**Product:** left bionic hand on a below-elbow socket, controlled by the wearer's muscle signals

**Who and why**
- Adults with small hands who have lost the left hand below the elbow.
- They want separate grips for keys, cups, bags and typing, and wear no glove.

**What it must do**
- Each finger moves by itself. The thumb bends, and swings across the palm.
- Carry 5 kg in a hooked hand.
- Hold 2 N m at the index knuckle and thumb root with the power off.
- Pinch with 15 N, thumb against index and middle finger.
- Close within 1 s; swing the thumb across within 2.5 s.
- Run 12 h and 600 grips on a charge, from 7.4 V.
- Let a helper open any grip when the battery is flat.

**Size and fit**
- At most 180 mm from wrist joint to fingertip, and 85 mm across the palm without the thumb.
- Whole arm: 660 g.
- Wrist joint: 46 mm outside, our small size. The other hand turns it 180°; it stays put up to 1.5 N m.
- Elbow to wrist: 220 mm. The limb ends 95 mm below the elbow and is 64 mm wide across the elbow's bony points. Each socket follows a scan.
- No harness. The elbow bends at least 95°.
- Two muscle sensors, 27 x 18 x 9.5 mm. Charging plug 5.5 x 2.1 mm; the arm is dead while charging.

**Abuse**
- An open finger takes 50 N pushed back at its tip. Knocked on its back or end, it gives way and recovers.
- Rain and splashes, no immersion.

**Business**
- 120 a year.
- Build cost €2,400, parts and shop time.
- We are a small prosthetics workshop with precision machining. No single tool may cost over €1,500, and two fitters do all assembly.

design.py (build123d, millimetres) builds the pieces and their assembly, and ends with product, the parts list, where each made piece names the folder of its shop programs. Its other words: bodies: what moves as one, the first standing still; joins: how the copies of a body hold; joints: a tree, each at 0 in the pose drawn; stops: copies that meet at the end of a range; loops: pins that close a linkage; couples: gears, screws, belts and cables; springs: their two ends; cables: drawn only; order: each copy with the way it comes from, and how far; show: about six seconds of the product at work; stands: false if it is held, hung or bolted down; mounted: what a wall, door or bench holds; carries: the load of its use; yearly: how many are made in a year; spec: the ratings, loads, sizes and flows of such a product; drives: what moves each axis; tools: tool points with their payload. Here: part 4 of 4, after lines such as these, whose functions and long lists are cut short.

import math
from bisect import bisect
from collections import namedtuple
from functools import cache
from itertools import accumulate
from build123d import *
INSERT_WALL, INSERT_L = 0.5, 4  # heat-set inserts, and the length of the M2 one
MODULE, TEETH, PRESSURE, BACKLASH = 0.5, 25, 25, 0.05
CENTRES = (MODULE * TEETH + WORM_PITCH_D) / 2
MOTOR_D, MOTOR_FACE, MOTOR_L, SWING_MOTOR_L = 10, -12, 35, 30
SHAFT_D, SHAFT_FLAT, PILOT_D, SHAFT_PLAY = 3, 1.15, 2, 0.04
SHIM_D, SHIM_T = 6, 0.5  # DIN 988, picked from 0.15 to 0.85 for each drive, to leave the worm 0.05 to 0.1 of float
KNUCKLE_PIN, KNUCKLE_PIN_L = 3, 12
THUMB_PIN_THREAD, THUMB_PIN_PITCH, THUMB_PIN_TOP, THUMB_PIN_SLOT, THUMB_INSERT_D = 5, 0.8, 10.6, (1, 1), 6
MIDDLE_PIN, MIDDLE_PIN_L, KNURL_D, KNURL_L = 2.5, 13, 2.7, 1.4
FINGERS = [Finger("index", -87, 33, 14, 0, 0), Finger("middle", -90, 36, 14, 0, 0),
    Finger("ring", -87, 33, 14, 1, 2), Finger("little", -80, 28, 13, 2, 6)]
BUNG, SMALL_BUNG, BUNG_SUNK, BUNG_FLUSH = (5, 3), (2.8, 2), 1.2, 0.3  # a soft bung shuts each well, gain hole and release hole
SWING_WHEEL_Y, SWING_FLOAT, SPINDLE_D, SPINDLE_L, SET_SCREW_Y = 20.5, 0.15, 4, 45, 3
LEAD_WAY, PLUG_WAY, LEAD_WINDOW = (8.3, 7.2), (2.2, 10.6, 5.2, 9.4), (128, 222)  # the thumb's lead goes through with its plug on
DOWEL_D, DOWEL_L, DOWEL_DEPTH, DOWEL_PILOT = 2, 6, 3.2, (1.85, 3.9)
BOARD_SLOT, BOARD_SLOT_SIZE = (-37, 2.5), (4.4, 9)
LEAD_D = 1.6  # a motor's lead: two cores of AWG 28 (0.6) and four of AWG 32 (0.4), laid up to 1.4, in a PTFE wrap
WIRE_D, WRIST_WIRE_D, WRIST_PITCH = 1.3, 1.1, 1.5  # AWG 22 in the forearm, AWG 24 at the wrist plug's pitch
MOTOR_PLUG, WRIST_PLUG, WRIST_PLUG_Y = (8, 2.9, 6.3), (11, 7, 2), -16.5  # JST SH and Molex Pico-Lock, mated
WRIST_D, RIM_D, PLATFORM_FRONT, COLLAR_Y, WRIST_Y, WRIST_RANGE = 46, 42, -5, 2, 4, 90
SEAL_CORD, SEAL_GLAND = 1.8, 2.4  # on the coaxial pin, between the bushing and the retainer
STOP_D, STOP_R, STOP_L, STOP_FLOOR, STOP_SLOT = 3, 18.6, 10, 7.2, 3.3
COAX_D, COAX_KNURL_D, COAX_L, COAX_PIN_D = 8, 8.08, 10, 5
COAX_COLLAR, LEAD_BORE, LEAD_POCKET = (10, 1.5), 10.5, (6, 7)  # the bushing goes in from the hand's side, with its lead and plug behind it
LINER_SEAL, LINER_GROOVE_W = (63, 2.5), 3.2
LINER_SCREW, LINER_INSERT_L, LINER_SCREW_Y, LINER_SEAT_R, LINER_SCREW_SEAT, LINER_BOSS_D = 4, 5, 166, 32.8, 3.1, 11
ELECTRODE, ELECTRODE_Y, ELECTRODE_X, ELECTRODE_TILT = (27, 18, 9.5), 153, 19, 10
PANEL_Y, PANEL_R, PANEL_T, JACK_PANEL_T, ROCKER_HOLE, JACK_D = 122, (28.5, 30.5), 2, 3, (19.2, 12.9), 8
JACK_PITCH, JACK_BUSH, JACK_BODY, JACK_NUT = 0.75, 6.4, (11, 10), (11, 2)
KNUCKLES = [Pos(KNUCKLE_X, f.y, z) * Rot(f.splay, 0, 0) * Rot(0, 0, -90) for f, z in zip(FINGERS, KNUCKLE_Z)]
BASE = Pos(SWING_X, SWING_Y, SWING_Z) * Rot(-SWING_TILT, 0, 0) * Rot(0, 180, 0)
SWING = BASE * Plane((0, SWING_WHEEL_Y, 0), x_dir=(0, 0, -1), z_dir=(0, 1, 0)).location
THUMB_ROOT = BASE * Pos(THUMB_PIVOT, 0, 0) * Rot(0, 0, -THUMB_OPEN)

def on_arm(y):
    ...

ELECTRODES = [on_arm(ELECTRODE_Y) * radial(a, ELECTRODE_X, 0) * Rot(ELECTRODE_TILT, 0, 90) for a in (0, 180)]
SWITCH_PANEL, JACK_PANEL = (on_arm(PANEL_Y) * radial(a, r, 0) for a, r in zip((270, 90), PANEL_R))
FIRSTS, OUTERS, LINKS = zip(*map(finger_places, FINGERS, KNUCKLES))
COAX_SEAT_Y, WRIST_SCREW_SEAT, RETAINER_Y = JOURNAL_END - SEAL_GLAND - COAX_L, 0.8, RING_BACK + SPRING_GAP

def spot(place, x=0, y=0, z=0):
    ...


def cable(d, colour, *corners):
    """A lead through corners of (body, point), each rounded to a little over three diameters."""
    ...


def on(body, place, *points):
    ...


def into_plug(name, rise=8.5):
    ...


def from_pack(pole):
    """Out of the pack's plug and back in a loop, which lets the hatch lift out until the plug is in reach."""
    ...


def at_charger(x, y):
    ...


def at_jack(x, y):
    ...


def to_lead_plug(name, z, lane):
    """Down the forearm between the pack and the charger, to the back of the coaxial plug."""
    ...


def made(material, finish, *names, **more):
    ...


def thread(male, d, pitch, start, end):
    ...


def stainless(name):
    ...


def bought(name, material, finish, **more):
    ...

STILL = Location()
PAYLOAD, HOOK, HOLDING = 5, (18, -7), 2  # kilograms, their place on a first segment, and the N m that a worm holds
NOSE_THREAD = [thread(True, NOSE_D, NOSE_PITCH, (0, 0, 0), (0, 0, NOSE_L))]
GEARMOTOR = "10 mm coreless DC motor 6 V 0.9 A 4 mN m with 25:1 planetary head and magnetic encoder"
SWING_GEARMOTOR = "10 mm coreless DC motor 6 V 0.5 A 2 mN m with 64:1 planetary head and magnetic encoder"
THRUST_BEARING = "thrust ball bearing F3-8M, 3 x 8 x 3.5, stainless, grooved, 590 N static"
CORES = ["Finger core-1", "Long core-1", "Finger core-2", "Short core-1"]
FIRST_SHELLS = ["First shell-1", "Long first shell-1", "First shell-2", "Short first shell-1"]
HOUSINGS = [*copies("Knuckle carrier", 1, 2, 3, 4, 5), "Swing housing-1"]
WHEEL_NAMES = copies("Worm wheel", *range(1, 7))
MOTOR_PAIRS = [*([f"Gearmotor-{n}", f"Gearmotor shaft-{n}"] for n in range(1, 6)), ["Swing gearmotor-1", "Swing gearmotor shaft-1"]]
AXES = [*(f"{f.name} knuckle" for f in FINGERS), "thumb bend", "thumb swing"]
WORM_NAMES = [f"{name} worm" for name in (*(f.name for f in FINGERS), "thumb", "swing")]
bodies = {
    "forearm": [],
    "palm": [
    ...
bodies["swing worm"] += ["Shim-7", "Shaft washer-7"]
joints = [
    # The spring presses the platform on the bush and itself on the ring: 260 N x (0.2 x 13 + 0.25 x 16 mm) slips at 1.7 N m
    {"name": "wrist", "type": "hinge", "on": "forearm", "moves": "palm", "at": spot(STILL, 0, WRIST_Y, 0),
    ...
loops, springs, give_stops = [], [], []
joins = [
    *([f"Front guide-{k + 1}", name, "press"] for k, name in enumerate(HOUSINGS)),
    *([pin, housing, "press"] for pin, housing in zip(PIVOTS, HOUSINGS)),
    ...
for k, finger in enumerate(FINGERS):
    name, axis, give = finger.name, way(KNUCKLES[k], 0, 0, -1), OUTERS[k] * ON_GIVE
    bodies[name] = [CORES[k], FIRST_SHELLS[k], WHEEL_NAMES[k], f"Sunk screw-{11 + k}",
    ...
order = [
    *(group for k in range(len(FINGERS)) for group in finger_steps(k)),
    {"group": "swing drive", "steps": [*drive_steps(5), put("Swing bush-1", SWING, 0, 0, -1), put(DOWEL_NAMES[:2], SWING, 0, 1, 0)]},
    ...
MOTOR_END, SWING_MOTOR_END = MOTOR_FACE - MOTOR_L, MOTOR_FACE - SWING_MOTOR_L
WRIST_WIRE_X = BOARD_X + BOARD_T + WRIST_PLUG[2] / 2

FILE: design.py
cables = [
    *(cable(LEAD_D, "grey", *on("palm", KNUCKLES[k], (MOTOR_END, CENTRES, 0), (MOTOR_END - (4.5 if k == 3 else 2), CENTRES, 0)), *into_plug(f.name))
        for k, f in enumerate(FINGERS)),
    # The swing's lead leaves the side of its encoder cap, and rises past the edge of the chassis
    cable(LEAD_D, "grey", *on("palm", SWING, (SWING_MOTOR_END + 1.5, CENTRES + MOTOR_D / 2, 0), (SWING_MOTOR_END + 1.5, 33.3, 0)), *into_plug("swing", 5.3)),
    # The thumb's lead crosses the bend's axis, and lies in a slack bow round the hub, which the swing draws in
    cable(LEAD_D, "black", *on("thumb", THUMB_ROOT, (-MOTOR_END, CENTRES + 1, -3.5), (5 - MOTOR_END, CENTRES + 1, -3.5),
        (5 - MOTOR_END, 7.4, 6.1), (37, 7.2, 6.1), (29, 6.7, LEAD_WAY[1]), (20, 6.2, LEAD_WAY[1]), (0, 0.2, LEAD_WAY[1])),
        *on("thumb base", BASE, (13.5, *LEAD_WAY), (3.5, *LEAD_WAY), (2.5, -6.5, 13), (-9.5, -6, 5.5)),
        *on("palm", STILL, (-3.5, *BOARD_SLOT), (18.3, *BOARD_SLOT)), *into_plug("thumb", rise=5.3)),
    *(cable(WRIST_WIRE_D, colour, *on("palm", STILL, (0, COAX_SEAT_Y - COAX_COLLAR[1], z), (0, 2, z), (WRIST_WIRE_X, -5.5, z),
        (WRIST_WIRE_X, WRIST_PLUG_Y + WRIST_PLUG[1] / 2, z)))
        for k, colour in enumerate(("black", "black", "green", "yellow", "red", "red")) for z in [WRIST_PITCH * (k - 2.5)]),
    *(cable(WIRE_D, colour, *from_pack(pole), *at_charger(2 * pole - 3, -7)) for pole, colour in enumerate(("red", "white", "black"))),
    cable(WIRE_D, "red", *at_charger(-6, 7)[::-1], *on("forearm", SWITCH_PANEL, (3.5, 0, -24), (3.5, 0, -17.1))),
    cable(WIRE_D, "red", *on("forearm", SWITCH_PANEL, (-3.5, 0, -17.1), (-3.5, 0, -23)), *to_lead_plug("supply", -1.1, -10)),
    cable(WIRE_D, "red", *at_jack(0, 0), *at_charger(5, 7)),
    cable(WIRE_D, "black", *at_jack(3, -2), *at_charger(7, 7)),
    cable(WIRE_D, "black", *at_jack(-3, -2), *to_lead_plug("supply", 1.1, 11)),
    cable(WIRE_D, "grey", *on("forearm", ELECTRODES[0], (-ELECTRODE[0] / 2, 0, 8.3), (-22, 0, 8.3)), *to_lead_plug("outer", 0, -12)),
    cable(WIRE_D, "grey", *on("forearm", ELECTRODES[1], (-ELECTRODE[0] / 2, 0, 8.3), (-25.5, 0, 8.3)),
        *on("forearm", on_arm(PANEL_Y), (-12, 4.5, 20), (-6, -9, 23), (0, -17, 20)), *to_lead_plug("inner", 0, 13)),
]


def grip(angle=0, only=None, bend=0, swing=0, wrist=0):
    knuckles = {f"{f.name} knuckle": angle - f.closed if angle and only in (None, f.name) else 0 for f in FINGERS}
    return {**knuckles, **{f"{f.name} give": 0 for f in FINGERS}, "thumb bend": bend, "thumb swing": swing, "wrist": wrist}


ASIDE = {"swing": 60, "wrist": -45}
product = {
    "name": "Bionic prosthetic hand, left, on a forearm socket",
    "yearly": 120,
    "pieces": {
        **made("PA12", "glossy black paint", "Forearm shell", "Hatch", "Back cover", "Palm shell", "Thumb housing", "Thumb body", "Thumb cover"),
        **made("PA12", "glossy black paint", "First shell", "Long first shell", "Short first shell", "Outer shell", "Small outer shell"),
        **made("PA12", "light grey plastic", "Inner socket"),
        **made("silicone", "#efe5d5 rubber", "Fingertip", "Small fingertip", "Thumb pad", "Palm pad", "Electrode mount", "Lead grommet", "Plug boot"),
        **made("silicone", "black rubber", "Charge cap"),
        **made("foam", "black foam", "Hatch gasket"),
        **made("aluminium 7075-T6", "black anodised", "Finger core", "Long core", "Short core", "Knuckle carrier", "Thumb carrier", "Chassis"),
        **made("aluminium 6061-T6", "black anodised", "Swing housing", "Thumb flange", "Wrist platform", "Wrist ring", "Wrist retainer"),
        **made("stainless spring steel 301", "chrome", "Spring link", "Long link", "Short link"),
        **made("stainless spring steel 301", "stainless steel", "Cheek plate"),
        **made("stainless steel 304", "stainless steel", "Return spring"),
        **made("acetal (POM)", "black plastic", "Knuckle bush", "Middle bush", "Wrist bush"),
        **made("phosphor bronze", "bronze", "Front guide", "Rear guide", "Link pin", "Crank pin"),
        **made("phosphor bronze", "black oxide", "Worm wheel"),
        **made("stainless steel 303", "stainless steel", "Thumb pin"),
        **made("stainless steel 420", "stainless steel", "Worm"),
        **made("FR4", "green", "Control board"),
        "Gearmotor": bought(GEARMOTOR, "steel", "steel", grams=18, threads=NOSE_THREAD),
        "Gearmotor shaft": bought(GEARMOTOR, "steel", "steel", grams=1),
        "Swing gearmotor": bought(SWING_GEARMOTOR, "steel", "steel", grams=15, threads=NOSE_THREAD),
        "Swing gearmotor shaft": bought(SWING_GEARMOTOR, "steel", "steel", grams=1),
        "Swing bush": bought("oil-filled sintered bronze flanged bush 4 x 6 x 6", "sintered bronze", "bronze", grams=0.8),
        "Spring pin": bought("ISO 8750 coiled spring pin 1 x 6, A2", "stainless steel 304", "stainless steel", grams=0.02),
        "Long spring pin": bought("ISO 8752 spring pin 1 x 8", "stainless steel 420", "stainless steel", grams=0.03),
        "Thrust bearing": bought(THRUST_BEARING, "stainless steel 420", "stainless steel", grams=0.5),
        "Shaft washer": bought(THRUST_BEARING, "stainless steel 420", "stainless steel", grams=0.3),
        "Motor plug": bought("JST SH connector, 6 poles 1 A, keyed, header BM06B with its plug", "PA6", "white plastic", grams=0.3),
        "Wrist plug": bought("Molex Pico-Lock connector, 6 poles 3.5 A, keyed, header with its plug", "PA6", "black plastic", grams=0.4),
        "Coaxial plug": bought("coaxial wrist plug, 4 poles 6 A, slip ring contacts", "PA6", "black plastic", grams=4),
        "Coaxial bushing": bought("coaxial wrist bushing, knurled, 4 poles 6 A, slip ring contacts", "PA6", "black plastic", grams=2),
        "Electrode": bought("active myoelectric electrode 27 x 18 x 9.5, 4.8 to 8.4 V", "ABS", "dark grey plastic", grams=4.5),
        "Battery": bought("lithium polymer battery pack 7.4 V 1300 mAh 6 A with protection circuit, thermistor and keyed 4-pole plug",
            "ABS", "blue plastic", grams=62),
        "Battery tape": bought("self-adhesive hook-and-loop tape 50 x 20", "fabric", "black fabric", grams=1),
        "Switch": bought("sealed rocker switch 21 x 15, 6 A, IP65, snap-in with panel seal", "PA6", "black plastic", grams=4.5),
        "Charge socket": bought("DC panel socket 5.5 x 2.1, 5 A, with break contact, rear mounted, M8 x 0.75", "PA6", "black plastic", grams=3,
            threads=[thread(True, JACK_D, JACK_PITCH, (0, 0, 0), (0, 0, JACK_BUSH))]),
        "Panel nut": bought("slotted ring nut M8 x 0.75", "brass C360", "blackened steel", grams=0.7,
            threads=[thread(False, JACK_D, JACK_PITCH, (0, 0, 0), (0, 0, JACK_NUT[1]))]),
        "Charger": bought("2-cell lithium charger module, 9 to 20 V in, 8.4 V 0.7 A, step-down, with fuse, reverse diode and thermistor input",
            "FR4", "green", grams=4),
        "Lead plug": bought("keyed push-in plug for the coaxial wrist plug, 2 poles 6 A or 3 signal poles", "PA6", "black plastic", grams=0.2),
        "Bung": bought("silicone blanking plug {} x {}".format(*BUNG), "silicone", "black rubber", grams=0.07),
        "Small bung": bought("silicone blanking plug {} x {}".format(*SMALL_BUNG), "silicone", "black rubber", grams=0.015),
        "Shim": bought(f"DIN 988 shim ring {SHAFT_D} x {SHIM_D} x {SHIM_T}", "stainless steel 304", "stainless steel", grams=0.08),
        "Wave spring": bought("single-turn wave spring 28 x 36 x 0.6, 260 N at 1.5 mm",
            "stainless spring steel 301", "stainless steel", grams=1.9, flexible=True),
        "Wrist seal": {"bought": f"ORING {COAX_PIN_D}x{SEAL_CORD}"},
        "Socket seal": {"bought": "ORING {}x{}".format(*LINER_SEAL)},
        "Stop pin": stainless(f"ISO2338 {STOP_D}x{STOP_L}"),
        "Knuckle pin": stainless(f"ISO2338 {KNUCKLE_PIN}x{KNUCKLE_PIN_L}"),
        "Middle pin": bought(f"knurled pin {MIDDLE_PIN} x {MIDDLE_PIN_L}, hardened and ground, straight knurl {KNURL_D} across at one end",
            "stainless steel 420", "blackened steel", grams=0.5),
        "Spindle": bought(f"ground shaft {SPINDLE_D} f7 x {SPINDLE_L}, stainless, chamfered", "stainless steel 304", "stainless steel", grams=4.4),
        "Dowel": stainless(f"ISO2338 {DOWEL_D}x{DOWEL_L}"),
        "Set screw": stainless("ISO4026 M2.5x3"),
        "Sunk screw": stainless("ISO10642 M2x6"),
        "Thumb cover screw": stainless("ISO10642 M2x4"),
        "Pan screw": stainless("ISO7045 M2x6"),
        "Cap screw": stainless("ISO4762 M2x6"),
        "Post screw": stainless("ISO4762 M2x12"),
        "Chassis screw": stainless("ISO4762 M3x10"),
        "Retainer screw": stainless("ISO4762 M2.5x8"),
        "Ring screw": stainless("ISO10642 M2.5x8"),
        "Socket screw": stainless(f"ISO10642 M{LINER_SCREW}x8"),
        "Socket insert": {"bought": f"INSERT M{LINER_SCREW}x{LINER_INSERT_L}"},
        "Insert": {"bought": f"INSERT M2x{INSERT_L}"},
        "Pin insert": {"bought": f"INSERT M{THUMB_PIN_THREAD}x{INSERT_L}"},
    },
    "bodies": bodies,
    "joins": joins,
    "joints": joints,
    "loops": loops,
    "springs": springs,
    "stops": [*({"joint": "wrist", "at": angle, "between": ["Stop pin-1", "Wrist ring-1"]} for angle in (-WRIST_RANGE, WRIST_RANGE)),
        *({"joint": AXES[k], "at": -f.closed, "between": [CORES[k], HOUSINGS[k]]} for k, f in enumerate(FINGERS)), *give_stops],
    "couples": [{"follows": name, "drive": AXES[k], "ratio": TEETH if k == 5 else -TEETH, "between": [f"Worm-{k + 1}", WHEEL_NAMES[k]]}
        for k, name in enumerate(WORM_NAMES)],
    # On its ball thrust bearing a worm gives 38 to 34% at a friction of 0.10 to 0.12, and lets go of 2 N m with 48 to 73 of the gearhead's 80 mN m.
    # At its current limit a digit's motor gives 4 mN m x 25 x 25 at 80% and 35%, or 0.7 N m. With the coupled middle joint the index tip's lever is
    # 98 mm open and 75 mm in a pinch: 7 N and 9 N, or 18 N with two fingers on the locked thumb. The thumb presses with 13 N at 55 mm.
    # The swing's gives 2 mN m x 64 x 25 at 70% and 35%, or 0.78 N m. The fingers home on their shoulders, the thumb at low current on a shell.
    # A wheel's flanks are counted along 2.6 of their 4 mm, at a contact ratio of 1.5: 360 MPa at 0.3 N m, 550 at stall, 930 at rest under 2 N m. Its teeth yield at 4.5 N m.
    # Before that the wheel's two spring pins shear, at 3.2 N m (450 N each at 3.6 mm; the swing's at 2.5 N m); they are the part that is changed.
    # The links then bear 420 MPa and the outer shell 9. An open finger that is pushed back leans on its shoulder, and takes 60 N on its tip
    # with 750 MPa in the links and 16 in the shell; pushed on its back or end, it folds on its return spring.
    "drives": [
        *({"joint": AXES[k], "by": MOTOR_PAIRS[k], "rated": 0.3, "peak": 0.7, "speed": 100} for k in range(5)),
        {"joint": "thumb swing", "by": MOTOR_PAIRS[5], "rated": 0.5, "peak": 0.75, "speed": 45}],
    # The hand carries 5 kg in a hook: the handle lies across the four first segments, and the worms hold it with the power off.
    "tools": [{"on": shell, "at": spot(first, *HOOK), "payload_kg": PAYLOAD / len(FINGERS)} for shell, first in zip(FIRST_SHELLS, FIRSTS)],
    "cables": cables,
    "order": order,
    "show": [
        {"move": grip(44, "index", bend=72), "seconds": 0.9},  # pinch
        {"move": grip(), "seconds": 0.9},
        {"move": grip(**ASIDE), "seconds": 1.4},  # the wearer's other hand turns the wrist
        {"move": grip(68, **ASIDE), "seconds": 0.8},  # fist
        {"move": grip(68, bend=88, **ASIDE), "seconds": 1},  # key grip: the pad meets the index at 89
        {"move": grip(**ASIDE), "seconds": 1},
        {"move": grip(), "seconds": 1.4},
    ],
    "stands": False,
    "mounted": ["Inner socket-1"],
    "carries": [{"on": FIRST_SHELLS, "newtons": 10 * PAYLOAD, "way": [1, 0, 0]}],
    "spec": {
        "grams": 660,
        "volts": 7.4, "run_hours": 12, "loads": [{"joint": name, "newton_metres": HOLDING} for name in ("index knuckle", "thumb bend")]},
}
